People who film themselves, do make-up on camera or take video calls at home need soft, even light on the face, with the phone's front camera looking out from the middle of it. They already own a small tripod. We want a ring light that screws onto that tripod, carries the phone and runs from an ordinary USB charger.

The user sets up alone, so one hand must be enough to work the phone holder while the other holds the phone. It must stay where it is put, upright or on its side, while the lamp is aimed at a face or straight down at a table. Brightness and colour must be adjustable during filming without shaking the picture. The lamp is used indoors, moved often and sometimes knocked. We expect to sell 200,000 a year through general retailers, where price decides.

| Need | Target or limit |
|---|---|
| Factory cost, complete | €9 at most |
| Light, outside diameter | 300 mm at most |
| Clear opening, any direction | 175 mm at least |
| Height above tripod | 350 mm at most |
| Mass on tripod, without phone | 400 g at most |
| Tripod screw | 1/4-20 UNC, standing up to 7 mm |
| Phones | 65–80 mm wide, to 165 mm long, 12 mm thick, 250 g |
| Phone's middle from light's middle | within 50 mm, both ways up |
| Hand force on the phone holder | 30 N at most; survives a 40 N tug |
| Aim | all round; upright to face-down |
| Locking by fingers | holds lamp and phone with 0.6 N m |
| Knock at the top of the light | 10 N; may shift, must not break |
| Supply | USB-A, 5 V, 2 A at most |
| Power at full light, 5 V | 7 W at least |
| Colour | 3300 K or warmer to 5500 K or cooler |
| Pull on the cable | 30 N, no load on soldered joints |
| Touchable surfaces, 25 °C room | 50 °C at most |

The designer's answer:

**1. What the loads are**

A 250 g phone weighs 2.45 N. With the lamp upright, its middle sits 156 mm above the tripod joint's centre and 86 mm in front. The ring weighs about 1.8 N at 163 mm, and the holder 0.6 N. Leaned about 70° forward, they load the joint with 0.79 N m. The 10 N knock acts 279 mm above the joint and gives 2.8 N m, so the joint may slip but nothing may break.

**2. A 260 mm ring, not 300**

The tripod joint and ring socket take 57 mm below the ring. A 300 mm ring would stand 357 mm high, over the limit. At 260 mm the height is 317 mm. The band is 28.5 mm wide and leaves a 203 mm opening. A flat bridge at the bottom gives the phone arm a seat and reduces the opening's height to 197.5 mm.

**3. Light from four arcs**

- A one-piece ring board would be 252 mm across and use only 23% of its square of laminate (14,600 of 63,500 mm²). Four identical FR4 arcs, 1 mm thick, nest on a panel, which serves the cost. Three wire links join each arc to the next.
- There are 60 warm and 60 cool LEDs, at 3000 and 6500 K. Five share a 24 ohm resistor. With about 1.65 V across it, a group takes 69 mA; 24 groups take 1.65 A, or 8.2 W.
- The opal cover stands 10.5 mm above the boards. With one bank lit there is an LED about every 12 mm, so evenness needs a trial; if spots show, the cover must stand farther off.
- About 6 W of heat leaves 0.07 m² of surface. At 9 W/m²K that is a rise of 10 K, so a plastic shell will do and an aluminium one would be wasted money.

**4. One moulding carries ring, arm and knock**

The rear shell is ABS with a 2.3 mm wall. Its lower boss is 13 mm across, round an 8 mm brass insert. The knock puts 10 N × 246 mm = 2.46 N m on the boss's root; with a section modulus of 185 mm³ that is 13 MPa, before the fillet's stress rise. Two 2.3 mm spine ribs tie boss to bridge. I estimate 30 MPa in them, against a yield of 40 MPa, still to be tested.

The cover is polycarbonate, 1.5 mm thick. Screws would cast shadows, so sixteen hooks on the shell draw it down on 45° ramps.

**5. A bending arm for the phone**

Two friction hinges could place the phone, but the lower one would need to hold the arm's worst moment, 0.32 N m. An M4 hinge with an 8 mm disc spring gives only about 0.16 N m. A bought 8 mm gooseneck, about 110 mm long with its ferrules, holds 0.45 N m and adjusts everywhere. Its soft aluminium core gives 0.15 of that and tires with bending; the tube alone, at 0.3, would sag, so the core's life must be settled before release. That small hinge does suit the upright-to-sideways turn: 185 N × 0.15 × (3.7 + 2.1) mm = 0.16 N m, against 0.05 N m from an off-centre phone.

**6. A phone clamp that closes itself**

A screw clamp would have to be wound with one hand while the other holds the phone: the 15 mm between the narrowest and the widest phone is 12 turns of an M8 screw. Two extension springs close this jaw instead, as soon as the hand lets go. Each has 0.6 mm wire, 48 coils and a 4.8 mm mean diameter, which gives 0.244 N/mm. Together they press with 12 N on a 65 mm phone and 19 N on an 80 mm one, and pull with 24 N at full opening, before friction. The jaw opens from 57 to 90 mm and still has 25 mm of its slide inside the body. Rubber pads with a friction of 0.5 carry 12 N on the narrowest phone, against its 2.45 N.

**7. One knob for every direction**

Separate pan and tilt joints need two locks. A ball needs one. A screw pressed straight on the ball would hold almost nothing about its own line and would scar the chrome. Here the M4 screw pushes a 25° wedge, which lifts a cup under the 19 mm ball.

- 0.6 N m on the wing gives about 500 N at the screw (T = 0.3 F d), and 500 / (tan 33.5° + 0.15) = 616 N on the cup, taken as 600 N.
- The housing's mouth then bears with 600 × 9.5 / 3.0 = 1900 N. At a friction of 0.1 and a 9 mm radius, that holds 1.7 N m. The cup adds 0.7.
- That is 2.4 N m in pan, and I estimate 2 N m in tilt.
- A notch in the rim lets the neck lie level, for face-down work.

The steel stud's weakest section under the knock is its first thread: 2.63 N m on a 4.8 mm root is 243 MPa, well within steel hardened to 28 HRC.

**8. Keys in the cable**

Keys on the ring would shake the picture. A four-key control in the cable does not. Power, colour, dimmer and brighter each press a tactile switch.

**Making it at 200,000 a year**

- Shell, clamp parts, platform and control case: injection-moulded ABS, with even walls and draft. The shell's hooks and boss need slides.
- Cover: moulded opal polycarbonate, with slides for the hook pockets.
- Housing and base plug: aluminium 6061, turned from bar and anodised. Seat and thread are cut in one chucking, so they stay in line.
- Ball stud: cold-headed steel, thread rolled, hardened, ground and chromed.
- Cup: moulded acetal. Wedge: die-cast zinc.
- Wing: glass-filled nylon moulded over a standard M4 × 16 screw.
- LED and control boards: FR4, etched, routed and reflow-soldered.
- Keypad: moulded silicone. Platform pad: moulded rubber. Jaw pads: stamped rubber. Jaw springs: coiled to drawing.
- Bought: gooseneck, brass inserts, screws, disc spring, shim, switches, LEDs and the boards' other components, both leads and cable tie.

**Putting it together**

1. Drop ball stud, cup and wedge into the upturned housing. Close it with the base plug and thread lock, fit the wing screw and lock the ball.
2. Set the insert in the platform, stick on its pad and run it down the stud.
3. Set the boss insert in the shell. Tie the lamp lead to its post, solder it to the lowest arc, screw down all four arcs and solder their links.
4. Solder both leads to the control board. Lay in keypad and board, and snap on the lid.
5. Test every mode, then snap on the cover.
6. Lay the sliding jaw and springs in the clamp body and stick on the jaw pads. Screw the back plate to the gooseneck with shim and disc spring, and weld it to the body.
7. Screw the ring onto the stud and run the platform up against the boss to lock it. Screw the gooseneck into the bridge.

**Check against the brief**

- Cost: not costed; the €9 stays open until parts and assembly are priced. Nested arcs, a one-piece shell and a bought arm serve it.
- Diameter: met, 260 mm. Opening: met, 197.5 mm at its smallest.
- Height: met, 317 mm.
- Mass: about 320 g from the volumes; to be weighed.
- Tripod screw: met, the socket is 8.5 mm deep.
- Phones: met for width (57–90 mm), thickness (14 mm jaws) and length (the jaws' ends are open). The grip is to be tested: the jaws have no lips, so a slippery, rounded phone relies on friction alone. If it slips, they need lips.
- Phone's middle: met; with an 80 mm phone it is 15 mm off upright and up to about 40 mm off on its side.
- Opening pull: met by calculation for phones up to 80 mm; to be tested. A push at mid-jaw, 14.5 mm above the springs, tilts the slide, which then has 35 mm of guide; at a friction of 0.2 it takes 19 / (1 − 2 × 0.2 × 14.5 / 35) = 23 N, plus any initial tension in the coils. Full opening, which these phones don't need, would take 31 N. The hand must spread the two jaws: if only one is pulled, the arm bends. The 40 N tug leaves 16 N on two stop ribs, about 5 MPa, and puts at most 29 MPa on the wall below either jaw; met by calculation.
- Aim: met, 360° of pan, and 90° of tilt towards the notch; other ways it tilts 48°.
- Locking: met by calculation, 2 N m against 0.79. The screw will mark the softer wedge in time; its travel takes that up.
- Knock: to be tested; the spine ribs have the least margin, and their estimated stress must first be worked out in full.
- Supply: met, 1.65 A at 5 V and about 1.85 A at 5.25 V.
- Power: met at 5 V with both banks lit, 8.2 W; warm or cool light alone has about half. A weak charger at 4.75 V takes it just under 7 W, the price of plain resistors.
- Colour: met by the LEDs' ratings; to be measured through the cover.
- Cable pull: to be tested. The tie should hold, but the control's pinch ribs depend on how hard the PVC is; should the lead creep, their 2.6 mm gap must narrow.
- Temperature: about 35 °C by calculation; to be tested.

design.py (build123d, millimetres) builds the pieces and their assembly, and ends with product, the parts list, where each made piece names the folder of its shop programs. Its other words: bodies: what moves as one, the first standing still; joins: how the copies of a body hold; joints: a tree, each at 0 in the pose drawn; after: joints that move first; holds_by: the pair that keeps a setting, or hand, or load; loose: taken away before the rest moves; flexible: thin and springy; stops: copies that meet at the end of a range; followers: pushed along until they touch; springs: their two ends; cables: drawn only; order: each copy with the way it comes from, and how far; show: about six seconds of the product at work; stands: false if it is held, hung or bolted down; mounted: what a wall, door or bench holds; comes_out: pulls right out; prop: only held or worked on; limbs: a latch, tab or flap that bends as part of its piece; carries: the load of its use; yearly: how many are made in a year; spec: the ratings, loads, sizes and flows of such a product; turn: leaves its place by turning. Part 1 of 2:

FILE: design.py
from math import cos, radians, sin, sqrt, tan

from build123d import *


DRAFT = 1
RIB_DRAFT = 0.5
WALL = 2
PLAY = 0.2  # a side, between mouldings
UNC, UNC_PITCH = 6.35, 1.27  # 1/4-20 UNC tripod thread, ISO 1222

# Ring: its back lies on z = 0, it shines along +z, the bridge is at -y
RING_R, WINDOW_R, RING_Z = 130, 101.5, 187
BRIDGE, BRIDGE_CORNER = 96, 10  # the bridge's top, below the ring's middle
SHELL_H, SHELL_WALL, EDGE_R = 12, 2.3, 3.5
RIDGE, RIDGE_R, FLANK = 9, 4, 25  # height, crest radius and flank angle of the swelling behind the bridge
BOSS_D, BOSS_H, BOSS_Z, BOSS_FILLET = 13, 8.3, 3.5, 1
SOCKET_Z = 0.5  # the gooseneck's place on the bridge
CABLE_D, CABLE_HOLE, CABLE_R = 3.5, 4.5, 119
TIE_POST_D, TIE_PITCH = 3.5, 4.2  # the lead is tied to a post beside its hole
OPAL_H, OPAL_WALL, OPAL_R = 8.5, 1.5, 4  # the diffuser's front
CATCH_X = -50, 40  # two catches a wall in each quarter of the ring; no two lie opposite, so that the slides draw free
LUG, LUG_W, LUG_PLAY, LUG_LEAD = 0.5, 9, 0.4, 0.8  # lugs inside the diffuser's skirts
SILL_Z, POCKET_H, POCKET_FLOOR = 1.4, 1.6, 1.2  # each lug has a pocket for its hook
HOOK_W, HOOK_T, HOOK_H, HOOK_BARB, PRELOAD = 4, 1.2, 3.6, 0.9, 0.05  # the shell's hooks draw the sills down on 45 degree ramps
HOOK_FACE = OPAL_WALL + LUG + LUG_PLAY  # from the outside of the wall
RAMP_Z = SHELL_H + SILL_Z - LUG_PLAY - PRELOAD  # where the ramp leaves that face
OPAL_GATES, OPAL_GATE_W = 4, 4
GATE_SUNK = 0.6  # room for a gate's vestige, which stands up to 0.5 proud
SPRUE_D, SPRUE_R = 3.6, 102.5  # the stub of the shell's sprue stays on the bridge, clipped level with the hooks
BOARD_Z, BOARD_T, BOARD_INSET = 7.5, 1, 4.2
ARCS, ARC_GAP = 4, 1  # the LED board is four like arcs, which nest on a panel
TRACK_R = (RING_R + WINDOW_R) / 2  # middle of the LED band
SCREW_R, SCREW_ANGLE, SCREW_L, SCREW_HOLE = TRACK_R + 4.6, 15, 6.5, 2.7  # two screws an arc, either side of its middle
BUS_OFFSET = 8.3  # the banks' return tracks, either side of the LED band's middle
LINK_ANGLE = 180 / ARCS - 1.3  # pads for the wire links at the arc's ends
LINK_ROOM_D, LINK_ROOM_H = 3.5, 2  # the shell's ribs are relieved under those pads, for the wires' ends and the solder
FEED_ASIDE, FEED_OFFSET = 3.25, 7.4  # the lead's holes lie round the middle LEDs, over the bay between the spine's ribs
FEED_PADS = [(TRACK_R, FEED_ASIDE), (TRACK_R + FEED_OFFSET, 0), (TRACK_R - FEED_OFFSET, 0)]  # plus, warm, cool
SPINE_X, SPINE_T, CROSS_RIB_X = 5.2, 2.3, range(20, 101, 10)  # ribs across the trough; the spine's two join boss and bridge
ROOT_W, ROOT_T = 30, 1.4  # the wall is thicker behind the boss
INSERT_D, INSERT_L, BOSS_INSERT_L = 8, 6.4, 12.7  # 1/4-20 heat-set inserts of the platform and the boss
BRIDGE_INSERT_D, BRIDGE_INSERT_L, BRIDGE_TAP = 9.5, 9.5, 8  # blind, moulded in; the gooseneck's ferrule seats on its brass

# Ball head: housing, stud and cup are built round the ball's middle
HEAD_D, HEAD_H, HEAD_EDGE, SEAM = 28, 28, 1.5, 0.4
BALL_R, BALL_Z, NECK_D, MOUTH_D = 9.5, 24, 5.5, 17.6
FLANGE_H, BASE_H = 4, 8.5
PLUG_M, PLUG_PITCH, PLUG_DEPTH, PLUG_CHAMFER, RELIEF, RELIEF_D = 20, 0.75, 5.8, 0.5, 1.5, 18.8
BORE_D = PLUG_M - PLUG_PITCH
BORE_TOP, SEAT_D = 1.5, 18.4  # the ball bears only where its seat is too steep to jam
SEAT = [(d / 2, sqrt(BALL_R**2 - d**2 / 4)) for d in (SEAT_D, MOUTH_D)]
CUP_D, CUP_BORE, CUP_TOP = BORE_D - 0.3, 12, -4.5
NOTCH_W = 6.35
LOCK_M, LOCK_PITCH, LOCK_L, LOCK_Z, LOCK_TURN = 4, 0.7, 16, 12, 45
SLOPE, SLOPE_Z, WEDGE_W, WEDGE_HEEL = 25, 13, 18.6, 7  # the wedge runs in grease
WEDGE_TRAVEL = 1  # back from the locked place
KEY_W, KEY_TIP, KEY_TOP = 2.8, 11.7, 12.5  # the wedge's key passes through the cup's skirt into the housing
KEYWAY_W, KEYWAY_END, KEYWAY_TOP = 3.175, 12.8, 13  # opposite the lock screw
WING_L, WING_T, WING_H, HUB_D, WING_GAP, WING_TURN = 20, 4.5, 8.5, 11, 4.8, -30
DISC_D, DISC_H, DISC_Z = 29, 7.5, 40.5
MAT_D, MAT_T, MAT_SUNK = 24, 1.4, 0.7
STUD_OUT = 6
MAT_TOP = DISC_Z + DISC_H + MAT_T - MAT_SUNK
STUD_THREAD, STUD_TOP = DISC_Z - 0.5 - BALL_Z, MAT_TOP + STUD_OUT - BALL_Z

# Gooseneck
ARM_D, ARM_PITCH = 8, 2.5
ARM_RISE, ARM_BEND, ARM_ANGLE, ARM_REACH = 3, 47, 85, 10
FERRULE_D, FERRULE_L, TOP_FERRULE_D, TOP_FERRULE_L = 9.5, 16, 10.2, 12
FOOT_STUD = 6
SWIVEL_M, SWIVEL_L, SWIVEL_TAP, SWIVEL_SUNK = 4, 12, 6.5, 3.4  # the clamp turns on a screw in the top ferrule
SHIM_D, SHIM_T = 8, 0.5  # DIN 988
CONE_BORE, CONE_T, CONE_RISE = 4.2, 0.4, 0.07  # disc spring DIN 2093 A 8, pressed from a rise of 0.2 with 185 N

# Clamp: the back plate's outside lies on z = 0, the phone is at +z, the jaw opens along +x
CLAMP_TWIST = 3.5
CLAMP_L, CLAMP_W, CLAMP_H, CLAMP_R, PLATE_T = 68, 33, 13, 3.5, 2
CLAMP_BOSS_D, CLAMP_BOSS_H = 11, 8
SKIRT_L, JAW_T, JAW_TIP = 7, 3.5, 27
PAD_W, PAD_H, PAD_T, PAD_R = 27, 12, 2, 1.5
RIB_T, RIB_Y, TAIL_T, STEP = 1.2, 6.6, 2.2, 1.1
DIRECTOR_H, DIRECTOR_W = 0.3, 0.5  # the ridge on the back plate's tongue that starts the ultrasonic weld
STROKE, OPEN = 33, 9.7  # the jaw's travel, and how far the phone holds it open
SLIDER_W, SLIDER_L = CLAMP_W - 2 * (WALL + PLAY), CLAMP_L - WALL - 0.5
TAIL_X = CLAMP_L / 2 - SLIDER_L + TAIL_T  # the slider's stop face, jaw shut
SPRING_D, SPRING_WIRE, SPRING_COILS = 5.4, 0.6, 48  # extension springs with a full loop at each end
SPRING_Y, SPRING_Z = (RIB_Y + SLIDER_W / 2 - RIB_T / 2) / 2, 5.5
POST_L, PEG_D, FIXED_POST_X, MOVING_POST_X = 4.4, 3, -28.5, 22.5  # the springs' posts on body and slider, jaw shut
LOOP_D = SPRING_D - SPRING_WIRE
LOOP_X = FIXED_POST_X - (PEG_D + SPRING_WIRE) / 2, MOVING_POST_X + OPEN + (PEG_D + SPRING_WIRE) / 2  # where the loops' wire lies behind the pegs
SPRING_FREE, SPRING_L = SPRING_COILS * SPRING_WIRE + 2 * LOOP_D, LOOP_X[1] - LOOP_X[0]
PHONE_W, PHONE_H, PHONE_T, PHONE_UP = 67, 137, 8, 18

# Control in the cable: it lies on z = 0, the lamp lead leaves at +x
CASE_L, CASE_W, CASE_H, CASE_R, CASE_WALL = 90, 24, 11.5, 7, 1.6
LEAD_Z, GRIP_X, GRIP_GAP = 6, 37, 2.6
PCB_L, PCB_W, PCB_T, PCB_Z = 71.5, 19.6, 1.2, 3
KEY_X, KEY_D, KEY_H, WEB_T = [-24 + 11 * k for k in range(4)], 6.5, 13, 0.6
SWITCH_H, SWITCH_TRAVEL, KEY_PLAY = 4.3, 0.25, 0.25
SNAP_X, SNAP_W, SNAP_Z, SNAP_H, BARB = (-32, 0, 32), 6, 1.2, 1.4, 0.5  # the outer snaps lie beside the ribs that pinch the leads
SUPPLY_PADS, OUTPUT_PADS = [(-32.5, y) for y in (2.3, -2.3)], [(32.5, y) for y in (4.6, 0, -4.6)]
PCB_TOP = PCB_Z + PCB_T
PLUG_W, PLUG_H, PLUG_L = 16, 8, 28

BOSS = Location((0, -RING_R - BOSS_H, BOSS_Z), (90, 0, 0))
SOCKET = Location((0, -BRIDGE, SHELL_H), (-90 - DRAFT, 0, 0)) * Pos(0, SHELL_H - SOCKET_Z, 0)  # square to the bridge's drafted top
ARC_PLACES = [Rot(0, 0, 360 * k / ARCS - 90) for k in range(ARCS)]  # an arc is drawn about +x; the first lies behind the bridge
SCREW_SPOTS = [Rot(0, 0, side * SCREW_ANGLE) * Pos(SCREW_R, 0) for side in (-1, 1)]
UP, DOWN = (Align.CENTER, Align.CENTER, Align.MIN), (Align.CENTER, Align.CENTER, Align.MAX)


def drafted(outline, start, end, angle=DRAFT):
    """A prism on an outline that narrows from z = start to z = end."""
    with BuildPart() as prism:
        with BuildSketch(Plane.XY.offset(start)):
            add(outline)
        extrude(amount=end - start)
        draft([f for f in prism.faces() if abs(f.normal_at().Z) < 0.5], Plane((0, 0, start), z_dir=(0, 0, end - start)), angle)
    return prism.part


def oblong(x0, x1, width, radius=0, y=0):
    with BuildSketch() as shape:
        with Locations(((x0 + x1) / 2, y)):
            Rectangle(x1 - x0, width)
        if radius:
            fillet(shape.vertices(), radius)
    return shape.sketch


def disc(d):
    with BuildSketch() as shape:
        Circle(d / 2)
    return shape.sketch


def insert_seat(d, depth):
    """The taper of a heat-set insert and of its hole, down from z = 0."""
    return drafted(disc(d), 0, -depth, 0.6)


def window(inset):
    """The ring's opening, with the flat of the bridge."""
    with BuildSketch() as shape:
        Circle(WINDOW_R + inset)
        with Locations((0, -BRIDGE - inset)):
            Rectangle(2 * RING_R, RING_R, align=(Align.CENTER, Align.MAX), mode=Mode.SUBTRACT)
        fillet(shape.vertices().group_by(Axis.Y)[0], BRIDGE_CORNER + inset)
    return shape.sketch


def band(inset):
    with BuildSketch() as shape:
        Circle(RING_R - inset)
        add(window(inset), mode=Mode.SUBTRACT)
    return shape.sketch


def trough(inset):
    """The shell's outer form, or what lies inset inside it."""
    bend = RIDGE / (1 - cos(radians(FLANK)))
    foot = bend * sin(radians(FLANK))
    x, z = (RIDGE_R - inset) * sin(radians(FLANK)), RIDGE_R - RIDGE - (RIDGE_R - inset) * cos(radians(FLANK))
    with BuildPart() as swelling:
        with BuildSketch(Plane.XZ):
            with BuildLine():
                crest = ThreePointArc((-x, z), (0, inset - RIDGE), (x, z))
                TangentArc((x, z), (foot, inset), tangent=crest % 1)
                TangentArc((-x, z), (-foot, inset), tangent=-(crest % 0))
                Line((-foot, inset), (foot, inset))
            make_face()
        extrude(amount=RING_R + 1)
        with Locations((0, 0, inset)):
            Box(3 * RING_R, 3 * RING_R, 2 * SHELL_H, align=UP)
    with BuildPart() as form:
        add(drafted(band(inset), SHELL_H, -RIDGE - 1))
        add(swelling.part, mode=Mode.INTERSECT)
        back = Shell([f for f in form.faces() if f.normal_at().Z < -0.5])
        sides = [f for f in form.faces() if abs(f.normal_at().Z) < 0.5]
        fillet([e for f in sides for e in f.edges() if e in back.edges()], EDGE_R - inset)
    return form.part


def round_rim(section, inner):
    """A ring on the outer or the inner wall, from points (depth from the wall's outside, z)."""
    with BuildPart() as ring:
        with BuildSketch(Plane.XZ):
            Polygon(*[(WINDOW_R + depth if inner else RING_R - depth, z) for depth, z in section], align=None)
        revolve(axis=Axis.Z)
    return ring.part


def catch_bars(width, start, end, quarters=range(4)):
    """A bar across the ring's band through each pair of catches; those of the first quarter run along +y."""
    with BuildPart() as bars:
        with Locations([Rot(0, 0, 90 * k) * Pos(x, RING_R - 20) for k in quarters for x in CATCH_X]):
            add(drafted(oblong(-width / 2, width / 2, 50), start, end, RIB_DRAFT))
    return bars.part


def hooks(inner):  # they stand on pilasters inside the wall
    top, tip, back = SHELL_H + HOOK_H, HOOK_FACE - HOOK_BARB, HOOK_FACE + HOOK_T
    section = [(WALL, 1), (WALL, SHELL_H), (HOOK_FACE, SHELL_H), (HOOK_FACE, RAMP_Z), (tip, RAMP_Z + HOOK_BARB), (tip, RAMP_Z + HOOK_BARB + 0.3),
               (HOOK_FACE + 0.2, top), (back, top), (back + 0.2, 1)]
    with BuildPart() as row:
        add(round_rim(section, inner))
        add(catch_bars(HOOK_W, 0, top + 1), mode=Mode.INTERSECT)
    return row.part


def lugs(inner):
    root, tip, top = OPAL_WALL - 0.2, OPAL_WALL + LUG, OPAL_H - OPAL_WALL
    with BuildPart() as row:
        add(round_rim([(root, 0), (tip - LUG_LEAD / 2, 0), (tip, LUG_LEAD), (tip, SILL_Z), (tip + 0.1, top - 0.3), (root, top - 2)], inner))
        add(catch_bars(LUG_W, top, -1), mode=Mode.INTERSECT)
    return row.part


def pockets(quarters=range(4)):
    """One finger of the mould forms both pockets of a pair: blind in the inner skirt, and right through the outer"""
    with BuildPart() as fingers:
        add(catch_bars(HOOK_W + 4 * PLAY, SILL_Z, SILL_Z + POCKET_H, quarters))
        Cylinder(WINDOW_R + POCKET_FLOOR, OPAL_H, align=UP, mode=Mode.SUBTRACT)
    return fingers.part


def pry_notch():
    """The nick in the inner rim."""
    return drafted(oblong(WINDOW_R - 1, WINDOW_R + 1.1, 3), SHELL_H, SHELL_H - 1)


def bridge_insert_blank():
    with BuildPart() as blank:
        Cylinder(BRIDGE_INSERT_D / 2, BRIDGE_INSERT_L, align=DOWN)
        with BuildSketch(Plane.XY.offset(-BRIDGE_INSERT_L / 2)):  # groove between the knurls
            Circle(BRIDGE_INSERT_D / 2)
            Circle(BRIDGE_INSERT_D / 2 - 0.6, mode=Mode.SUBTRACT)
        extrude(amount=1, both=True, mode=Mode.SUBTRACT)
    return blank.part


def make_rear_shell():
    with BuildPart() as ribs:
        for x, thickness in [(SPINE_X, SPINE_T), *((x, 1) for x in CROSS_RIB_X)]:
            with Locations((-x, 0), (x, 0)):
                add(drafted(oblong(-thickness / 2, thickness / 2, RING_R, y=-RING_R / 2), BOARD_Z, -RIDGE, -RIB_DRAFT))
        with Locations([arc * Pos(*pad, BOARD_Z) for arc in ARC_PLACES for side in (-1, 1) for pad in bus_pads(side * LINK_ANGLE)]):
            add(drafted(disc(LINK_ROOM_D), 0, -LINK_ROOM_H), mode=Mode.SUBTRACT)
        add(drafted(oblong(-ROOT_W / 2, ROOT_W / 2, 2 * (SHELL_WALL + ROOT_T), y=-RING_R), SHELL_H - 0.5, -RIDGE, -RIB_DRAFT))
        add(drafted(oblong(-SPINE_X - 1.8, SPINE_X + 1.8, 2 * (BRIDGE_INSERT_L + 1.5), y=-BRIDGE), BOARD_Z, -RIDGE, -RIB_DRAFT))  # holds the gooseneck's insert
        with Locations((0, TIE_PITCH - CABLE_R)):
            add(drafted(disc(TIE_POST_D + 0.1), -RIDGE, 0, RIB_DRAFT))
        add(trough(SHELL_WALL / 2), mode=Mode.INTERSECT)
    with BuildPart() as shell:
        add(trough(0))
        with BuildSketch(Plane.XZ.offset(RING_R - 1)):
            with Locations((0, BOSS_Z)):
                Circle(BOSS_D / 2)
        extrude(amount=BOSS_H + 1, taper=DRAFT)
        fillet([e for e in shell.edges(Select.NEW) if e.center().Y > -RING_R - 1], BOSS_FILLET)
        add(trough(SHELL_WALL), mode=Mode.SUBTRACT)
        add([ribs.part, hooks(False), hooks(True)])
        with Locations((0, -SPRUE_R)):
            add(drafted(disc(SPRUE_D), BOARD_Z, SHELL_H + HOOK_H))
        with Locations([arc * spot for arc in ARC_PLACES for spot in SCREW_SPOTS]):  # posts for the boards
            add(drafted(disc(5.2), SHELL_WALL / 2, BOARD_Z))
            add(drafted(disc(1.75), BOARD_Z, BOARD_Z + BOARD_T - SCREW_L - 0.6, RIB_DRAFT), mode=Mode.SUBTRACT)
        with Locations(BOSS):  # 1/4-20 socket; its insert reaches right through the ring's wall
            add(insert_seat(INSERT_D, BOSS_INSERT_L), mode=Mode.SUBTRACT)
        with Locations(SOCKET):
            add(bridge_insert_blank(), mode=Mode.SUBTRACT)
        with Locations((0, -CABLE_R)):
            Cylinder(CABLE_HOLE / 2, RIDGE + 1, align=DOWN, mode=Mode.SUBTRACT)
        add(pry_notch(), mode=Mode.SUBTRACT)
        with PolarLocations(WINDOW_R, OPAL_GATES, 180 / OPAL_GATES):  # room for the diffuser's gate scars
            with Locations((0, 0, SHELL_H)):
                Box(3 * SHELL_WALL, OPAL_GATE_W + 1, GATE_SUNK, align=DOWN, mode=Mode.SUBTRACT)
    return shell.part


def opal_form(inset):
    with BuildPart() as form:
        add(drafted(band(inset), 0, OPAL_H - inset))
        fillet(form.edges().group_by(Axis.Z)[-1], OPAL_R - inset)
    return form.part


def make_diffuser():
    with BuildPart() as diffuser:
        add(opal_form(0))
        add(opal_form(OPAL_WALL), mode=Mode.SUBTRACT)
        add([lugs(False), lugs(True)])
        add(pockets(), mode=Mode.SUBTRACT)
    return diffuser.part


def make_led_board():
    with BuildPart() as board:
        with BuildSketch():
            Circle(RING_R - BOARD_INSET)
            Circle(WINDOW_R + BOARD_INSET, mode=Mode.SUBTRACT)
            for side in (-1, 1):
                split(bisect_by=Plane.XZ.rotated((0, 0, side * (180 / ARCS - 90) + 90)).offset(ARC_GAP / 2))
            with Locations(SCREW_SPOTS):
                Circle(SCREW_HOLE / 2, mode=Mode.SUBTRACT)
        extrude(amount=BOARD_T)
    return board.part


def bus_pads(angle):
    """The pads of plus, warm and cool at that angle of an arc."""
    return [(r * cos(radians(angle)), r * sin(radians(angle))) for r in (TRACK_R, TRACK_R + BUS_OFFSET, TRACK_R - BUS_OFFSET)]


def make_board_screw():
    with BuildPart() as screw:
        Cylinder(2.1, 1.8, align=UP)
        fillet(screw.edges().sort_by(Axis.Z)[-1], 0.9)
        Cylinder(1.1, SCREW_L - 1.8, align=DOWN)
        with Locations((0, 0, -SCREW_L)):
            Cone(0.2, 1.1, 1.8, align=UP)
    return screw.part


def heat_set(length):
    with BuildPart() as sleeve:
        add(insert_seat(INSERT_D, length))
        Hole(UNC / 2)
    return sleeve.part


def make_tripod_insert():
    return heat_set(INSERT_L)


def make_boss_insert():
    return heat_set(BOSS_INSERT_L)


def make_bridge_insert():
    with BuildPart() as insert:
        add(bridge_insert_blank())
        Hole(UNC / 2, BRIDGE_TAP)  # 1/4-20
    return insert.part


def make_cable_tie():  # round the lead and its post, which stands on the origin
    with BuildPart() as tie:
        with BuildSketch():
            with Locations((0, -TIE_PITCH / 2)):
                SlotCenterToCenter(TIE_PITCH, TIE_POST_D + 2, rotation=90)
                SlotCenterToCenter(TIE_PITCH, TIE_POST_D, rotation=90, mode=Mode.SUBTRACT)
        extrude(amount=1.25, both=True)
        with Locations((0, TIE_POST_D / 2 + 1.9, 1.1)):
            Box(5, 3.6, 4.7)
    return tie.part


def make_housing():
    r, top, bottom = HEAD_D / 2, HEAD_H - BALL_Z, FLANGE_H - BALL_Z
    thread_end = bottom + PLUG_DEPTH
    with BuildPart() as housing:
        with BuildSketch(Plane.XZ) as section:
            with BuildLine():
                Polyline(SEAT[1], (MOUTH_D / 2, top), (r, top), (r, bottom + SEAM), (r - SEAM, bottom), (PLUG_M / 2, bottom),
                         (PLUG_M / 2, thread_end), (BORE_D / 2, thread_end), (BORE_D / 2, BORE_TOP), SEAT[0])
                RadiusArc(*SEAT, -BALL_R)
            make_face()
            fillet(section.vertices().group_by(Axis.Y)[-1].sort_by(Axis.X)[-1], HEAD_EDGE)
        revolve(axis=Axis.Z)
        with BuildSketch(Plane.XZ):  # the neck lies level in the notch
            with Locations((0, HEAD_H / 2 - NECK_D / 2)):
                SlotOverall(HEAD_H, NOTCH_W, rotation=90)
        extrude(amount=-HEAD_D, mode=Mode.SUBTRACT)
        with BuildSketch(Plane((0, 0, LOCK_Z - BALL_Z), z_dir=Vector(1, 0, 0).rotate(Axis.Z, LOCK_TURN))):
            Circle(LOCK_M / 2)
        extrude(amount=-HEAD_D, mode=Mode.SUBTRACT)
        with BuildSketch(Plane.XY.offset(bottom)):  # keyway for the wedge
            SlotCenterPoint(Vector(KEYWAY_END / 2, 0).rotate(Axis.Z, LOCK_TURN), Vector(KEYWAY_END - KEYWAY_W / 2, 0).rotate(Axis.Z, LOCK_TURN), KEYWAY_W)
        extrude(amount=KEYWAY_TOP - FLANGE_H, mode=Mode.SUBTRACT)
    return housing.part


def make_base_plug():
    with BuildPart() as plug:
        Cylinder(HEAD_D / 2, FLANGE_H, align=UP)
        chamfer(plug.edges().filter_by(GeomType.CIRCLE), SEAM)
        Cylinder(RELIEF_D / 2, BASE_H, align=UP)
        with Locations((0, 0, FLANGE_H + RELIEF)):
            Cylinder(PLUG_M / 2, BASE_H - FLANGE_H - RELIEF, align=UP)
        chamfer(plug.edges().sort_by(Axis.Z)[-1], PLUG_CHAMFER)
        Hole(UNC / 2)  # 1/4-20 tripod socket
    return plug.part


def make_ball_stud():
    with BuildPart() as stud:
        with Locations((0, 0, STUD_THREAD)):
            Cylinder(UNC / 2, STUD_TOP - STUD_THREAD, align=UP)  # 1/4-20
        chamfer(stud.edges().filter_by(GeomType.CIRCLE), 0.6)
        Cylinder(NECK_D / 2, STUD_TOP, align=UP)
        Sphere(BALL_R)
    return stud.part

def slope(z):
    """The plane that the cup rides on, through height z on the axis."""
    return Plane(Location((0, 0, z), (0, SLOPE, 0)))


def make_cup():
    bottom = BASE_H + 1.3 - BALL_Z
    with BuildPart() as cup:
        add(drafted(disc(CUP_D), CUP_TOP, bottom, RIB_DRAFT))
        add(drafted(disc(CUP_BORE), CUP_TOP, bottom, -DRAFT), mode=Mode.SUBTRACT)
        Sphere(BALL_R, mode=Mode.SUBTRACT)
        split(bisect_by=slope(SLOPE_Z - BALL_Z))
        add(drafted(oblong(0, BORE_D, KEY_W + 2 * PLAY), bottom, KEY_TOP + 1 - BALL_Z), mode=Mode.SUBTRACT)
        with Locations((0, CUP_D - GATE_SUNK)):  # a flat on the unloaded side keeps the gate's vestige off the housing's bore
            add(drafted(oblong(-CUP_D / 2, CUP_D / 2, CUP_D), CUP_TOP, bottom, -RIB_DRAFT), mode=Mode.SUBTRACT)
    return cup.part


def make_wedge():
    high = SLOPE_Z - BASE_H
    with BuildSketch() as lens:  # it fits the bore at either end of its travel
        Rectangle(BORE_D, WEDGE_W)
        for x in (-WEDGE_TRAVEL, WEDGE_TRAVEL):
            with Locations((x, 0)):
                Circle(BORE_D / 2, mode=Mode.INTERSECT)
    with BuildPart() as wedge:
        add(drafted(lens.sketch, 0, 2 * high))
        add(drafted(disc(10.5), 0, 2 * high, -2 * DRAFT), mode=Mode.SUBTRACT)
        add(drafted(oblong(-WEDGE_HEEL, WEDGE_HEEL, KEY_W - PLAY), 0, 2 * high, 2 * DRAFT))
        split(bisect_by=slope(high), keep=Keep.BOTTOM)
        add(drafted(oblong(0, KEY_TIP, KEY_W, 0.8), 0, KEY_TOP - BASE_H))
        split(bisect_by=Plane(Location((-WEDGE_HEEL, 0, LOCK_Z - BASE_H), (0, 90 + RIB_DRAFT, 0))))  # the flat that the screw's tip pushes on
    return wedge.part


def make_lock_screw():
    with BuildPart() as screw:
        with BuildSketch():
            RegularPolygon(3.5, 6, major_radius=False)
        extrude(amount=2.8)
        Cylinder(LOCK_M / 2, LOCK_L, align=DOWN)
        chamfer(screw.edges().sort_by(Axis.Z)[0], 0.45)
    return screw.part


WING_Z = HEAD_D / 2 + WING_GAP - WEDGE_HEEL - LOCK_L  # the wing's inner face, from under the screw's head


def make_wing():
    with BuildSketch() as outline:
        Circle(HUB_D / 2)
        RectangleRounded(WING_L, WING_T, 1.2)
        fillet([v for v in outline.vertices() if 1 < abs(v.Y) and abs(v.X) < HUB_D / 2], 4)
    with BuildPart() as wing:
        add(drafted(outline.sketch, WING_Z, WING_Z + WING_H))
        fillet(wing.edges().group_by(Axis.Z)[-1], 0.6)
        add(make_lock_screw(), mode=Mode.SUBTRACT)
        with PolarLocations(0, 2):  # cored from the inner face
            add(drafted(oblong(LOCK_M + 0.6, WING_L / 2 - 1.6, 1.6, 0.5), WING_Z, WING_Z + 6), mode=Mode.SUBTRACT)
    return wing.part


def make_platform():
    floor = DISC_H - MAT_SUNK - 1.8
    with BuildPart() as platform:
        add(drafted(disc(DISC_D), 0, DISC_H))
        fillet(platform.edges().sort_by(Axis.Z)[-1], 0.8)
        with Locations((0, 0, DISC_H)):
            Cylinder(MAT_D / 2 + PLAY, MAT_SUNK, align=DOWN, mode=Mode.SUBTRACT)
        with BuildSketch() as pockets:  # cored from below
            Circle(DISC_D / 2 - WALL)
            Circle(INSERT_D / 2 + 3, mode=Mode.SUBTRACT)
            with PolarLocations(0, 3, angular_range=180):
                Rectangle(DISC_D, RIB_T, mode=Mode.SUBTRACT)
        extrude(amount=floor, taper=DRAFT, mode=Mode.SUBTRACT)
        with Locations((0, 0, DISC_H - MAT_SUNK)):
            add(insert_seat(INSERT_D, DISC_H), mode=Mode.SUBTRACT)
    return platform.part


def make_platform_pad():
    with BuildPart() as pad:
        with BuildSketch():
            Circle(MAT_D / 2)
            Circle(UNC / 2 + PLAY, mode=Mode.SUBTRACT)
        extrude(amount=MAT_T)
        with BuildSketch(Plane.XY.offset(MAT_T)):
            with Locations([p for p in GridLocations(2, 2, 12, 12) if UNC / 2 + 1.4 < p.position.length < MAT_D / 2 - 1.1]):
                Rectangle(1.1, 1.1)  # waffle grip
        extrude(amount=-0.3, mode=Mode.SUBTRACT)
    return pad.part


def along_arm(angle):
    """A place on the gooseneck's bend, with z along the arm."""
    return Pos(0, ARM_BEND, 0) * Rot(-angle, 0, 0) * Pos(0, -ARM_BEND, 0)


def half_gooseneck(d, length, straight):
    """A ferrule with its shoulder on z = 0, and the arm to the middle of its bend; each turn of the winding shows as a rib. Drawn solid"""
    r, start, angle = ARM_D / 2, Pos(0, 0, length + straight), ARM_ANGLE / 2
    turns = round(radians(angle) * ARM_BEND / ARM_PITCH)
    with BuildPart() as half:
        with BuildSketch(Plane(start)):
            Circle(r - 0.3)
        revolve(axis=Axis((0, ARM_BEND, length + straight), (-1, 0, 0)), revolution_arc=angle - 1)
        Cylinder(r - 0.3, length + straight, align=UP)
        with Locations([start * along_arm(angle * k / turns) for k in range(turns)] + [start * Pos(0, 0, -k * ARM_PITCH) for k in range(1, int(straight / ARM_PITCH) + 1)]):
            Cylinder(r, 0.7 * ARM_PITCH)
        with BuildSketch(Plane.XZ):
            Polygon((0, 0), (d / 2, 0), (d / 2, length - 0.4), (d / 2 - 0.4, length), (0, length), align=None)
        revolve(axis=Axis.Z)
    return half.part


def make_gooseneck_foot():
    with BuildPart() as foot:
        add(half_gooseneck(FERRULE_D, FERRULE_L, ARM_RISE))
        Cylinder(UNC / 2, FOOT_STUD, align=DOWN)  # 1/4-20
        with Locations(Pos(0, 0, FERRULE_L + ARM_RISE) * along_arm(ARM_ANGLE / 2)):
            Sphere(ARM_D / 2 - 0.1)
    return foot.part


def make_gooseneck_top():
    with BuildPart() as top:
        add(half_gooseneck(TOP_FERRULE_D, TOP_FERRULE_L, ARM_REACH))
        Cylinder(SWIVEL_M / 2, SWIVEL_TAP, align=UP, mode=Mode.SUBTRACT)
        with Locations(Pos(0, 0, TOP_FERRULE_L + ARM_REACH) * along_arm(ARM_ANGLE / 2)):
            Sphere(ARM_D / 2 - 0.1, mode=Mode.SUBTRACT)
    return top.part


def make_swivel_screw():
    with BuildPart() as screw:
        with BuildSketch(Plane.XZ):
            with BuildLine():
                rim = Polyline((1.55, 2.2), (0, 2.2), (0, -SWIVEL_L), (SWIVEL_M / 2 - 0.45, -SWIVEL_L), (SWIVEL_M / 2, 0.45 - SWIVEL_L), (SWIVEL_M / 2, 0), (3.8, 0), (3.8, 0.35))
                RadiusArc(rim @ 0, rim @ 1, 4)
            make_face()
        revolve(axis=Axis.Z)
        with BuildSketch(Plane.XY.offset(2.2)):
            RegularPolygon(1.25, 6, major_radius=False)
        extrude(amount=-1.3, mode=Mode.SUBTRACT)
    return screw.part


def make_swivel_shim():
    with BuildPart() as shim:
        Cylinder(SHIM_D / 2, SHIM_T, align=UP)
        Hole(SWIVEL_M / 2 + 0.05)
    return shim.part


def make_swivel_spring():
    with BuildPart() as cone:
        with BuildSketch(Plane.XZ):
            Polygon((SHIM_D / 2, 0), (SHIM_D / 2, CONE_T), (CONE_BORE / 2, CONE_T + CONE_RISE), (CONE_BORE / 2, CONE_RISE), align=None)
        revolve(axis=Axis.Z)
    return cone.part


def spring_posts(x, root):  # each loop lies round the peg, on its rib, and the back plate shuts it in
    with BuildPart() as posts:
        with Locations((x, -SPRING_Y), (x, SPRING_Y)):
            add(drafted(disc(PEG_D), root, PLATE_T + PLAY, RIB_DRAFT))
            add(drafted(oblong(-POST_L / 2, POST_L / 2, 1.6), root, SPRING_Z + SPRING_WIRE / 2, RIB_DRAFT))
    return posts.part


def jaw(length, start):
    """A length of the clamp's outline from z = start, with a jaw at its end, x = 0."""
    with BuildPart() as block:
        add(drafted(oblong(-2 * CLAMP_L, 0, CLAMP_W, CLAMP_R), PLATE_T, JAW_TIP))
        fillet(block.edges().group_by(Axis.Z)[-1], 2.5)
        with Locations((-length, 0, start)):
            Box(2 * length, 2 * CLAMP_W, 2 * JAW_TIP, align=(Align.MIN, Align.CENTER, Align.MIN), mode=Mode.INTERSECT)
        add(drafted(oblong(-2 * CLAMP_L, -JAW_T, 2 * CLAMP_W), CLAMP_H, JAW_TIP, -RIB_DRAFT), mode=Mode.SUBTRACT)
    return block.part


def make_clamp_body():
    left, inside = -CLAMP_L / 2, CLAMP_W - 2 * WALL
    with BuildPart() as body:
        with Locations(Location((left, 0, 0), (0, 0, 180))):
            add(jaw(CLAMP_L - SKIRT_L, PLATE_T))
        add(drafted(oblong(left + WALL, CLAMP_L, inside, CLAMP_R - WALL), CLAMP_H - WALL, PLATE_T, -RIB_DRAFT), mode=Mode.SUBTRACT)
        with BuildSketch(Plane.XY.offset(PLATE_T)):  # step for the back plate's tongue
            add(oblong(left + WALL - STEP, CLAMP_L, inside + 2 * STEP, CLAMP_R - WALL + STEP))
        extrude(amount=STEP, mode=Mode.SUBTRACT)
        add(spring_posts(FIXED_POST_X, CLAMP_H - WALL))
    return body.part


def swivel_bore():
    with BuildPart() as bore:
        add(drafted(disc(SWIVEL_M + PLAY), -CLAMP_BOSS_H, 0, -RIB_DRAFT))
        add(drafted(disc(SHIM_D + 2 * PLAY), PLATE_T - SWIVEL_SUNK, PLATE_T, -RIB_DRAFT))
    return bore.part


def make_back_plate():
    left, inside, stop_top = -CLAMP_L / 2, CLAMP_W - 2 * WALL, CLAMP_H - 2 * WALL - 1.2
    with BuildPart() as plate:
        with BuildSketch():
            RectangleRounded(CLAMP_L, CLAMP_W, CLAMP_R)
        extrude(amount=PLATE_T)
        fillet(plate.edges().group_by(Axis.Z)[0], 0.8)
        with BuildSketch(Plane.XY.offset(PLATE_T)):  # weld tongue
            add(oblong(left + WALL - STEP + 0.05, -left - SKIRT_L - 1, inside + 2 * STEP - 0.1, CLAMP_R - WALL + STEP))
            add(oblong(left + WALL, CLAMP_L, inside + 0.1, CLAMP_R - WALL), mode=Mode.SUBTRACT)
        extrude(amount=STEP)
        x0, x1, y = left + WALL - STEP / 2, -left - SKIRT_L - CLAMP_R, (inside + STEP) / 2
        with BuildLine(Plane.XY.offset(PLATE_T + STEP)) as seam:  # energy director; it melts into the body's step
            FilletPolyline((x1, y), (x0, y), (x0, -y), (x1, -y), radius=CLAMP_R - WALL + STEP / 2)
        with BuildSketch(Plane.YZ.offset(x1)):
            with Locations((y, PLATE_T + STEP)):
                Polygon((-DIRECTOR_W / 2, 0), (DIRECTOR_W / 2, 0), (0, DIRECTOR_H), align=None)
        sweep(path=seam.line)
        add(drafted(disc(CLAMP_BOSS_D), 0, -CLAMP_BOSS_H, 2))
        add(swivel_bore(), mode=Mode.SUBTRACT)
        for y in (-RIB_Y / 2, RIB_Y / 2):  # stops at full opening
            add(drafted(oblong(TAIL_X + STROKE, TAIL_X + STROKE + 7, RIB_T, y=y), PLATE_T, stop_top, RIB_DRAFT))
    return plate.part


def make_sliding_jaw():
    back, front = PLATE_T + PLAY, CLAMP_H - WALL - PLAY
    with BuildPart() as hollow:
        add(drafted(oblong(TAIL_T - SLIDER_L, -WALL - 1, SLIDER_W - 2 * RIB_T, 0.6), back, front - 2, RIB_DRAFT))
        add(drafted(oblong(RIB_T - SKIRT_L, -WALL, CLAMP_W - 2 * WALL, CLAMP_R - WALL), back, CLAMP_H - WALL, RIB_DRAFT))
        for y in (-RIB_Y, RIB_Y):
            add(drafted(oblong(-CLAMP_L, 0, RIB_T - 0.1, y=y), back, CLAMP_H, -RIB_DRAFT), mode=Mode.SUBTRACT)
    with BuildPart() as slider:
        add(jaw(SKIRT_L, back))
        add(drafted(oblong(-SLIDER_L, 1 - SKIRT_L, SLIDER_W, 1.2), back, front, RIB_DRAFT))
        add(hollow.part, mode=Mode.SUBTRACT)
        for y in (-SPRING_Y, SPRING_Y):  # the outer channels are open at the tail, and clear the body's posts
            add(drafted(oblong(-CLAMP_L, FIXED_POST_X + POST_L / 2 + 1 - CLAMP_L / 2, SPRING_D + PLAY, 0.6, y), front, back, -RIB_DRAFT), mode=Mode.SUBTRACT)
        add(spring_posts(MOVING_POST_X - CLAMP_L / 2, front))
    return slider.part


def make_jaw_pad():
    with BuildPart() as pad:
        with BuildSketch():
            RectangleRounded(PAD_H, PAD_W, PAD_R)
        extrude(amount=PAD_T)
    return pad.part


def make_jaw_spring():
    with BuildPart() as spring:
        with Locations((0, 0, LOOP_D)):
            Cylinder(SPRING_D / 2, SPRING_L - 2 * LOOP_D, align=UP)
        Cylinder(SPRING_D / 2 - SPRING_WIRE, SPRING_L, align=UP, mode=Mode.SUBTRACT)
        with Locations((0, 0, LOOP_D / 2), (0, 0, SPRING_L - LOOP_D / 2)):
            Torus(LOOP_D / 2, SPRING_WIRE / 2, rotation=(90, 0, 0))
        with Locations((0, 0, LOOP_D), (0, 0, SPRING_L - LOOP_D)):  # the wire crosses the last turn and rises into the loop
            Box(LOOP_D, SPRING_WIRE / 2, SPRING_WIRE / 2)
        Box(2 * SPRING_D, 2 * SPRING_D, SPRING_L, align=UP, mode=Mode.INTERSECT)  # its length counts to the middle of the loops' wire
    return spring.part


def make_phone():
    """Upright, its back on y = 0."""
    with BuildPart() as phone:
        with BuildSketch(Plane.XZ):
            RectangleRounded(PHONE_W, PHONE_H, 10)
        extrude(amount=-PHONE_T)
        fillet(phone.edges().filter_by(Plane.XZ), 2.5)
        lens = Plane((11 - PHONE_W / 2, 0, PHONE_H / 2 - 10.5), (1, 0, 0), (0, -1, 0))
        with BuildSketch(lens):
            Circle(5.2)
            Circle(3.8, mode=Mode.SUBTRACT)
        extrude(amount=1)
        with BuildSketch(lens):  # flash and microphone
            with Locations((10.5, 0)):
                SlotOverall(10, 7.5)
            with Locations((11.5, 0)):
                Circle(2, mode=Mode.SUBTRACT)
            with Locations((7.5, 0)):
                Circle(0.7, mode=Mode.SUBTRACT)
        extrude(amount=-0.5, mode=Mode.SUBTRACT)
        with BuildSketch(Plane.YZ.offset(PHONE_W / 2)):  # side keys
            for down, length in ((20, 6), (33, 10), (45, 10)):
                with Locations((PHONE_T / 2, PHONE_H / 2 - down)):
                    SlotOverall(length, 2.4, rotation=90)
        extrude(amount=0.6)
    return phone.part


def case_outline(inset):
    return oblong(inset - CASE_L / 2, CASE_L / 2 - inset, CASE_W - 2 * inset, CASE_R - inset)


def case_form(inset):
    with BuildPart() as form:
        add(drafted(case_outline(inset), 0, CASE_H - inset))
        fillet(form.edges().group_by(Axis.Z)[-1], CASE_WALL + 0.6 - inset)
    return form.part


def snap_windows():
    with BuildPart() as bars:
        with Locations([(x, 0, SNAP_Z) for x in SNAP_X]):
            Box(SNAP_W + 2 * PLAY, 2 * CASE_W, SNAP_H + PLAY, align=UP)
    return bars.part


def make_control_case():
    with BuildPart() as hollow:
        add(case_form(CASE_WALL))
        for x in (-GRIP_X, GRIP_X):  # ribs that pinch the leads
            add(drafted(oblong(x - 0.5, x + 0.5, CASE_W), LEAD_Z + GRIP_GAP / 2, CASE_H, -DRAFT), mode=Mode.SUBTRACT)
        with GridLocations(PCB_L / 2, CASE_W - 2 * CASE_WALL, 2, 2):
            add(drafted(oblong(-0.5, 0.5, 4.5), PCB_TOP + PLAY, CASE_H, -DRAFT), mode=Mode.SUBTRACT)  # ribs over the board's edges
    with BuildPart() as case:
        add(case_form(0))
        add(hollow.part, mode=Mode.SUBTRACT)
        with Locations([(x, 0) for x in KEY_X]):
            Hole(KEY_D / 2 + 0.3)
        with BuildSketch(Plane.YZ.offset(GRIP_X + 2)):
            with BuildLine():
                sides = Polyline((CABLE_D / 2, LEAD_Z), (CABLE_D / 2 + PLAY, 0), (-CABLE_D / 2 - PLAY, 0), (-CABLE_D / 2, LEAD_Z))
                RadiusArc(sides @ 1, sides @ 0, CABLE_D / 2)
            make_face()
        notch = extrude(amount=CASE_L / 2, dir=(1, 0, 0), mode=Mode.SUBTRACT)
        mirror(notch, Plane.YZ, mode=Mode.SUBTRACT)
        add(snap_windows(), mode=Mode.SUBTRACT)
    return case.part


def make_control_lid():
    edge = CASE_W / 2 - CASE_WALL - 0.15
    with BuildPart() as lid:
        with BuildSketch():
            add(case_outline(CASE_WALL + 0.15))
        extrude(amount=CASE_WALL)
        for y in (-4, 4):  # rails under the switches, short of the soldered leads
            add(drafted(oblong(SUPPLY_PADS[0][0] + 2.5, OUTPUT_PADS[0][0] - 2.5, RIB_T, y=y), CASE_WALL, PCB_Z))
        for side in (-1, 1):
            add(drafted(oblong(side * GRIP_X - 0.6, side * GRIP_X + 0.6, 14), CASE_WALL, LEAD_Z - GRIP_GAP / 2))
            with Locations((side * (CASE_L / 2 - 1.2), 0)):  # tongue in the lead's notch
                add(drafted(oblong(-1, 1, CABLE_D - 0.1), 0, LEAD_Z - CABLE_D / 2, 2))
        for x in SNAP_X:
            with BuildSketch(Plane.YZ.offset(x)):
                Polygon((edge - 1.2, SNAP_Z), (edge + BARB + 0.15, SNAP_Z), (edge + BARB + 0.15, SNAP_Z + 0.3), (edge, SNAP_Z + SNAP_H), (edge - 1.2, SNAP_Z + SNAP_H), align=None)
                mirror(about=Plane.YZ)
            extrude(amount=SNAP_W / 2, both=True)
    return lid.part


def make_keypad():
    top, x0, x1 = CASE_H - CASE_WALL, KEY_X[0] - 6.2, KEY_X[-1] + 6.2
    with BuildPart() as keypad:
        add(drafted(oblong(x0, x1, 15, 2), PCB_TOP, top))
        add(drafted(oblong(x0 + 1.2, x1 - 1.2, 12.6, 0.8), PCB_TOP, top - WEB_T), mode=Mode.SUBTRACT)
        with Locations([(x, 0) for x in KEY_X]):
            add(drafted(disc(KEY_D), top, KEY_H, 2))
            add(drafted(disc(3.2), top, PCB_TOP + SWITCH_H + KEY_PLAY, 2))
        fillet(keypad.edges().group_by(Axis.Z)[-1], 0.8)
    return keypad.part


def make_control_board():
    with BuildPart() as board:
        with BuildSketch():
            Rectangle(PCB_L, PCB_W)
        extrude(amount=PCB_T)
    return board.part


def make_switch_body():
    with BuildPart() as body:
        Box(6, 6, 3.5, align=UP)
        with GridLocations(7.5, 4.5, 2, 2):
            Box(1.5, 0.7, 0.3, align=UP)
        with Locations((0, 0, 3.5)):
            Cylinder(1.85, 2.6, mode=Mode.SUBTRACT)
    return body.part


def make_switch_button():
    with BuildPart() as button:
        with Locations((0, 0, SWITCH_H)):
            Cylinder(1.75, 1.6, align=DOWN)
    return button.part


def make_plug_grip():
    with BuildPart() as grip:
        Box(PLUG_W, PLUG_H, PLUG_L - 9, align=DOWN)
        fillet(grip.edges().filter_by(Axis.Z), 2.4)
        with Locations((0, 0, -PLUG_L)):
            Cone(CABLE_D / 2 + 0.5, CABLE_D / 2 + 1.3, 9, align=UP)
    return grip.part


def make_plug_shell():
    with BuildPart() as shell:
        Box(12, 4.5, 12, align=UP)
        with Locations((0, 0.975, 3)):
            Box(11.4, 1.95, 9, align=UP, mode=Mode.SUBTRACT)
    return shell.part


RING = Plane((0, -BOSS_Z, RING_Z), x_dir=(-1, 0, 0), z_dir=(0, 1, 0)).location
FOOT = RING * SOCKET * Rot(0, 0, 180)
ARM = FOOT * Pos(0, 0, FERRULE_L + ARM_RISE)
CLAMP = ARM * along_arm(ARM_ANGLE) * Location((0, 0, ARM_REACH + TOP_FERRULE_L + CLAMP_BOSS_H), (0, 0, CLAMP_TWIST))
SWIVEL = CLAMP * Pos(0, 0, PLATE_T - SWIVEL_SUNK)
BOARDS = [RING * Pos(0, 0, BOARD_Z) * arc for arc in ARC_PLACES]
BALL = Pos(0, 0, BALL_Z)
LOCK = Rot(0, 0, LOCK_TURN)
WING = LOCK * Pos(-WEDGE_HEEL - LOCK_L, 0, LOCK_Z) * Rot(0, -90, 0) * Rot(0, 0, 90 + WING_TURN)
FIXED_JAW, MOVING_JAW = CLAMP * Pos(-CLAMP_L / 2, 0, 0) * Rot(0, 0, 180), CLAMP * Pos(CLAMP_L / 2 + OPEN, 0, 0)
PAD = Pos(-JAW_T, 0, CLAMP_H) * Rot(0, RIB_DRAFT - 90, 0) * Pos(PAD_H / 2 + 0.5, 0, 0)
CONTROL = Location((-190, -150, 0), (0, 0, 30))
PLUG = CONTROL * Pos(20, 40, PLUG_H / 2) * Rot(0, 90, 90)

if __name__ == "__main__":
    led_board, board_screw, jaw_pad, jaw_spring = make_led_board(), make_board_screw(), make_jaw_pad(), make_jaw_spring()
    switch_body, switch_button = make_switch_body(), make_switch_button()
    assembly = Compound(children=[
        Location() * make_base_plug(),  # Base plug-1
        BALL * make_housing(),  # Housing-1
        LOCK * Pos(0, 0, BASE_H) * make_wedge(),  # Wedge-1
        LOCK * BALL * make_cup(),  # Cup-1
        BALL * make_ball_stud(),  # Ball stud-1
        WING * make_lock_screw(),  # Lock screw-1
        WING * make_wing(),  # Wing-1
        Pos(0, 0, DISC_Z) * make_platform(),  # Platform-1
        Pos(0, 0, MAT_TOP - MAT_T) * make_tripod_insert(),  # Tripod insert-1
        Pos(0, 0, MAT_TOP - MAT_T) * make_platform_pad(),  # Platform pad-1
        RING * make_rear_shell(),  # Rear shell-1
        Pos(0, 0, MAT_TOP) * Rot(180, 0, 0) * make_boss_insert(),  # Boss insert-1
        FOOT * make_bridge_insert(),  # Bridge insert-1
        RING * Pos(0, TIE_PITCH - CABLE_R, SHELL_WALL + 2.4 - RIDGE) * make_cable_tie(),  # Cable tie-1
        *[place * led_board for place in BOARDS],  # LED board
        *[place * spot * Pos(0, 0, BOARD_T) * board_screw for place in BOARDS for spot in SCREW_SPOTS],  # Board screw
        RING * Pos(0, 0, SHELL_H) * make_diffuser(),  # Diffuser-1
        FOOT * make_gooseneck_foot(),  # Gooseneck foot-1
        ARM * along_arm(ARM_ANGLE) * Location((0, 0, ARM_REACH + TOP_FERRULE_L), (0, 180, 0)) * make_gooseneck_top(),  # Gooseneck top-1
        SWIVEL * make_swivel_shim(),  # Swivel shim-1
        SWIVEL * Pos(0, 0, SHIM_T) * make_swivel_spring(),  # Swivel spring-1
        SWIVEL * Pos(0, 0, SHIM_T + CONE_T + CONE_RISE) * make_swivel_screw(),  # Swivel screw-1
        CLAMP * make_back_plate(),  # Back plate-1
        CLAMP * make_clamp_body(),  # Clamp body-1
        MOVING_JAW * make_sliding_jaw(),  # Sliding jaw-1
        *[place * PAD * jaw_pad for place in (FIXED_JAW, MOVING_JAW)],  # Jaw pad
        *[CLAMP * Location((LOOP_X[0], y, SPRING_Z), (0, 90, 90)) * jaw_spring for y in (-SPRING_Y, SPRING_Y)],  # Jaw spring
        CLAMP * Location((OPEN / 2, -PHONE_UP, CLAMP_H), (90, 0, 0)) * make_phone(),  # Phone-1
        CONTROL * make_control_case(),  # Control case-1
        CONTROL * make_control_lid(),  # Control lid-1
        CONTROL * make_keypad(),  # Keypad-1
        CONTROL * Pos(0, 0, PCB_Z) * make_control_board(),  # Control board-1
        *[CONTROL * Pos(x, 0, PCB_TOP) * switch_body for x in KEY_X],  # Switch body
        *[CONTROL * Pos(x, 0, PCB_TOP) * switch_button for x in KEY_X],  # Switch button
        PLUG * make_plug_grip(),  # Plug grip-1
        PLUG * make_plug_shell(),  # Plug shell-1
    ])


def at(place, *point):
    return list((place * Pos(*point)).position)


def way(place, *vector):
    return list((place * Pos(*vector)).position - place.position)


def copies(name, count):
    return [f"{name}-{k + 1}" for k in range(count)]


def made(folder, material, finish, **more):
    return {"folder": folder, "material": material, "finish": finish, **more}


def thread(male, d, pitch, start, end):
    return {"male": male, "d": d, "pitch": pitch, "from": start if isinstance(start, list) else [0, 0, start], "to": end if isinstance(end, list) else [0, 0, end]}


def put(names, side, travel):
    return {"put": names if isinstance(names, list) else [names], "from": side, "travel": travel}


def core(finish, body, place, start, heading, pad):
    """A core from the end of its lead's sheath to its pad."""
    return {"d": 1.2, "finish": finish, "through": [[body, at(place, *start), way(place, *heading)], [body, at(place, *pad), way(place, *heading)]]}


def link(finish, board, following, start, end):
    """A wire from the end pad of one LED board to that of the next."""
    return {"d": 1.2, "finish": finish, "through": [["lamp", at(board, *start, BOARD_T), way(board, 0, 0, 1)], ["lamp", at(following, *end, BOARD_T), way(following, 0, 0, -1)]]}


CORES = "red plastic", "yellow plastic", "white plastic"  # plus, warm, cool; 22 AWG
BLACK, ANODISED = "#38353a plastic", "#2e2a2d anodised"
# The wound tube holds 0.3 N m, and the soft core that phone arms have in its bore 0.15 more
GOOSENECK = "gooseneck 8 mm x 110 with a 3 mm soft aluminium core, 1/4-20 stud and M4 socket, holds 0.45 N m"
SWITCH = "tactile switch 6 x 6 x 4.3, surface mount, 1.6 N"
USB = "USB plug, USB-A, moulded on a 3.5 mm cable, 2 A"
Y, Z = [0, 1, 0], [0, 0, 1]
BACK, BELOW = [0, -1, 0], [0, 0, -1]
INWARD, ALONG = way(LOCK, 1, 0, 0), way(CONTROL, 1, 0, 0)
OPENING, REAR, FORWARD = way(CLAMP, 1, 0, 0), way(CLAMP, 0, 0, -1), way(CLAMP, 0, 0, 1)
KEYS = ["power", "colour", "dimmer", "brighter"]
LOOSE = -360  # one turn of the wing frees the ball
PRESSED = 6  # a key takes up its play and clicks its switch

product = {
    "name": "Ring light with gooseneck phone clamp and ball head",
    "yearly": 200000,
    "pieces": {
        "Base plug": made("base_plug", "aluminium 6061-T6", ANODISED, threads=[thread(True, PLUG_M, PLUG_PITCH, FLANGE_H + RELIEF, BASE_H), thread(False, UNC, UNC_PITCH, 0, BASE_H)]),
        "Housing": made("housing", "aluminium 6061-T6", ANODISED, threads=[thread(False, PLUG_M, PLUG_PITCH, FLANGE_H - BALL_Z, FLANGE_H - BALL_Z + PLUG_DEPTH)]),
        "Wedge": made("wedge", "zinc", "zinc"),
        "Cup": made("cup", "acetal (POM)", "white plastic"),
        "Ball stud": made("ball_stud", "bolt steel 23MnB4", "chrome", threads=[thread(True, UNC, UNC_PITCH, STUD_THREAD, STUD_TOP)]),
        "Lock screw": {"bought": f"ISO4017 M{LOCK_M}x{LOCK_L}"},
        "Wing": made("wing", "PA6-GF30", BLACK),
        "Platform": made("platform", "ABS", BLACK),
        "Platform pad": made("platform_pad", "rubber", "black rubber"),
        "Tripod insert": {"bought": "knurled heat-set insert 1/4-20 x 6.4", "material": "brass", "finish": "brass", "threads": [thread(False, UNC, UNC_PITCH, 0, -INSERT_L)]},
        "Rear shell": made("rear_shell", "ABS", "#474348 plastic"),
        "Boss insert": {"bought": f"knurled heat-set insert 1/4-20 x {BOSS_INSERT_L}", "material": "brass", "finish": "brass", "threads": [thread(False, UNC, UNC_PITCH, 0, -BOSS_INSERT_L)]},
        "Bridge insert": {"bought": f"knurled blind mould-in insert 1/4-20 x {BRIDGE_INSERT_L}", "material": "brass", "finish": "brass", "threads": [thread(False, UNC, UNC_PITCH, 0, -BRIDGE_TAP)]},
        "Cable tie": {"bought": "nylon tie 2.5 wide, drawn tight round the lead and its post", "material": "pa66", "finish": "natural white nylon", "grams": 0.3},
        "LED board": made("led_board", "FR4", "white paint"),  # solder mask
        "Board screw": {"bought": f"TAPPING 2.2x{SCREW_L}"},
        "Diffuser": made("diffuser", "PC", "opal white translucent plastic"),
        "Gooseneck foot": {"bought": GOOSENECK, "material": "steel", "finish": "blackened steel", "grams": 17, "threads": [thread(True, UNC, UNC_PITCH, 0, -FOOT_STUD)]},
        "Gooseneck top": {"bought": GOOSENECK, "material": "steel", "finish": "blackened steel", "grams": 17, "threads": [thread(False, SWIVEL_M, 0.7, 0, SWIVEL_TAP)]},
        "Swivel screw": {"bought": f"ISO7380 M{SWIVEL_M}x{SWIVEL_L}"},
        "Swivel spring": {"bought": "disc spring DIN 2093 A, 8 x 4.2 x 0.4, 210 N", "material": "spring steel 51CrV4", "finish": "phosphated, dark grey", "grams": 0.11, "flexible": True},
        "Swivel shim": {"bought": "shim ring 4 x 8 x 0.5, steel, DIN 988", "material": "steel", "finish": "steel", "grams": 0.15},
        "Back plate": made("back_plate", "ABS", BLACK),
        "Clamp body": made("clamp_body", "ABS", BLACK),
        "Sliding jaw": made("sliding_jaw", "ABS", BLACK),
        "Jaw pad": made("jaw_pad", "rubber", "black rubber"),
        "Jaw spring": made("jaw_spring", "spring steel", "blackened steel"),
        "Phone": {"bought": "smartphone 137 x 67 x 8", "material": "aluminium", "finish": "#efc6b2 paint", "grams": 160, "prop": True},
        "Control case": made("control_case", "ABS", BLACK),
        "Control lid": made("control_lid", "ABS", BLACK),
        "Keypad": made("keypad", "silicone", "translucent grey silicone"),
        "Control board": made("control_board", "FR4", "green paint"),  # solder mask
        "Switch body": {"bought": SWITCH, "material": "pa6", "finish": "black plastic", "grams": 0.25},
        "Switch button": {"bought": SWITCH, "material": "pom", "finish": "grey plastic", "grams": 0.03},
        "Plug grip": {"bought": USB, "material": "pvc, with a copper cable", "finish": "black plastic", "grams": 5},
        "Plug shell": {"bought": USB, "material": "stainless steel 304", "finish": "nickel", "grams": 1.3},
    },
    "bodies": {
        "base": ["Base plug-1", "Housing-1"],
        "wing": ["Lock screw-1", "Wing-1"],
        "wedge": ["Wedge-1"],
        "cup": ["Cup-1"],
        "lamp": ["Ball stud-1", "Platform-1", "Platform pad-1", "Tripod insert-1", "Rear shell-1", "Boss insert-1", "Bridge insert-1", "Cable tie-1", *copies("LED board", ARCS),
                 *copies("Board screw", 2 * ARCS), "Diffuser-1", "Gooseneck foot-1"],
        "arm": ["Gooseneck top-1", "Swivel screw-1", "Swivel spring-1"],
        "clamp": ["Back plate-1", "Swivel shim-1", "Clamp body-1", "Jaw pad-1", *copies("Jaw spring", 2)],
        "jaw": ["Sliding jaw-1", "Jaw pad-2"],
        "phone": ["Phone-1"],
        **{key: [f"Switch button-{k + 1}"] for k, key in enumerate(KEYS)},
    },
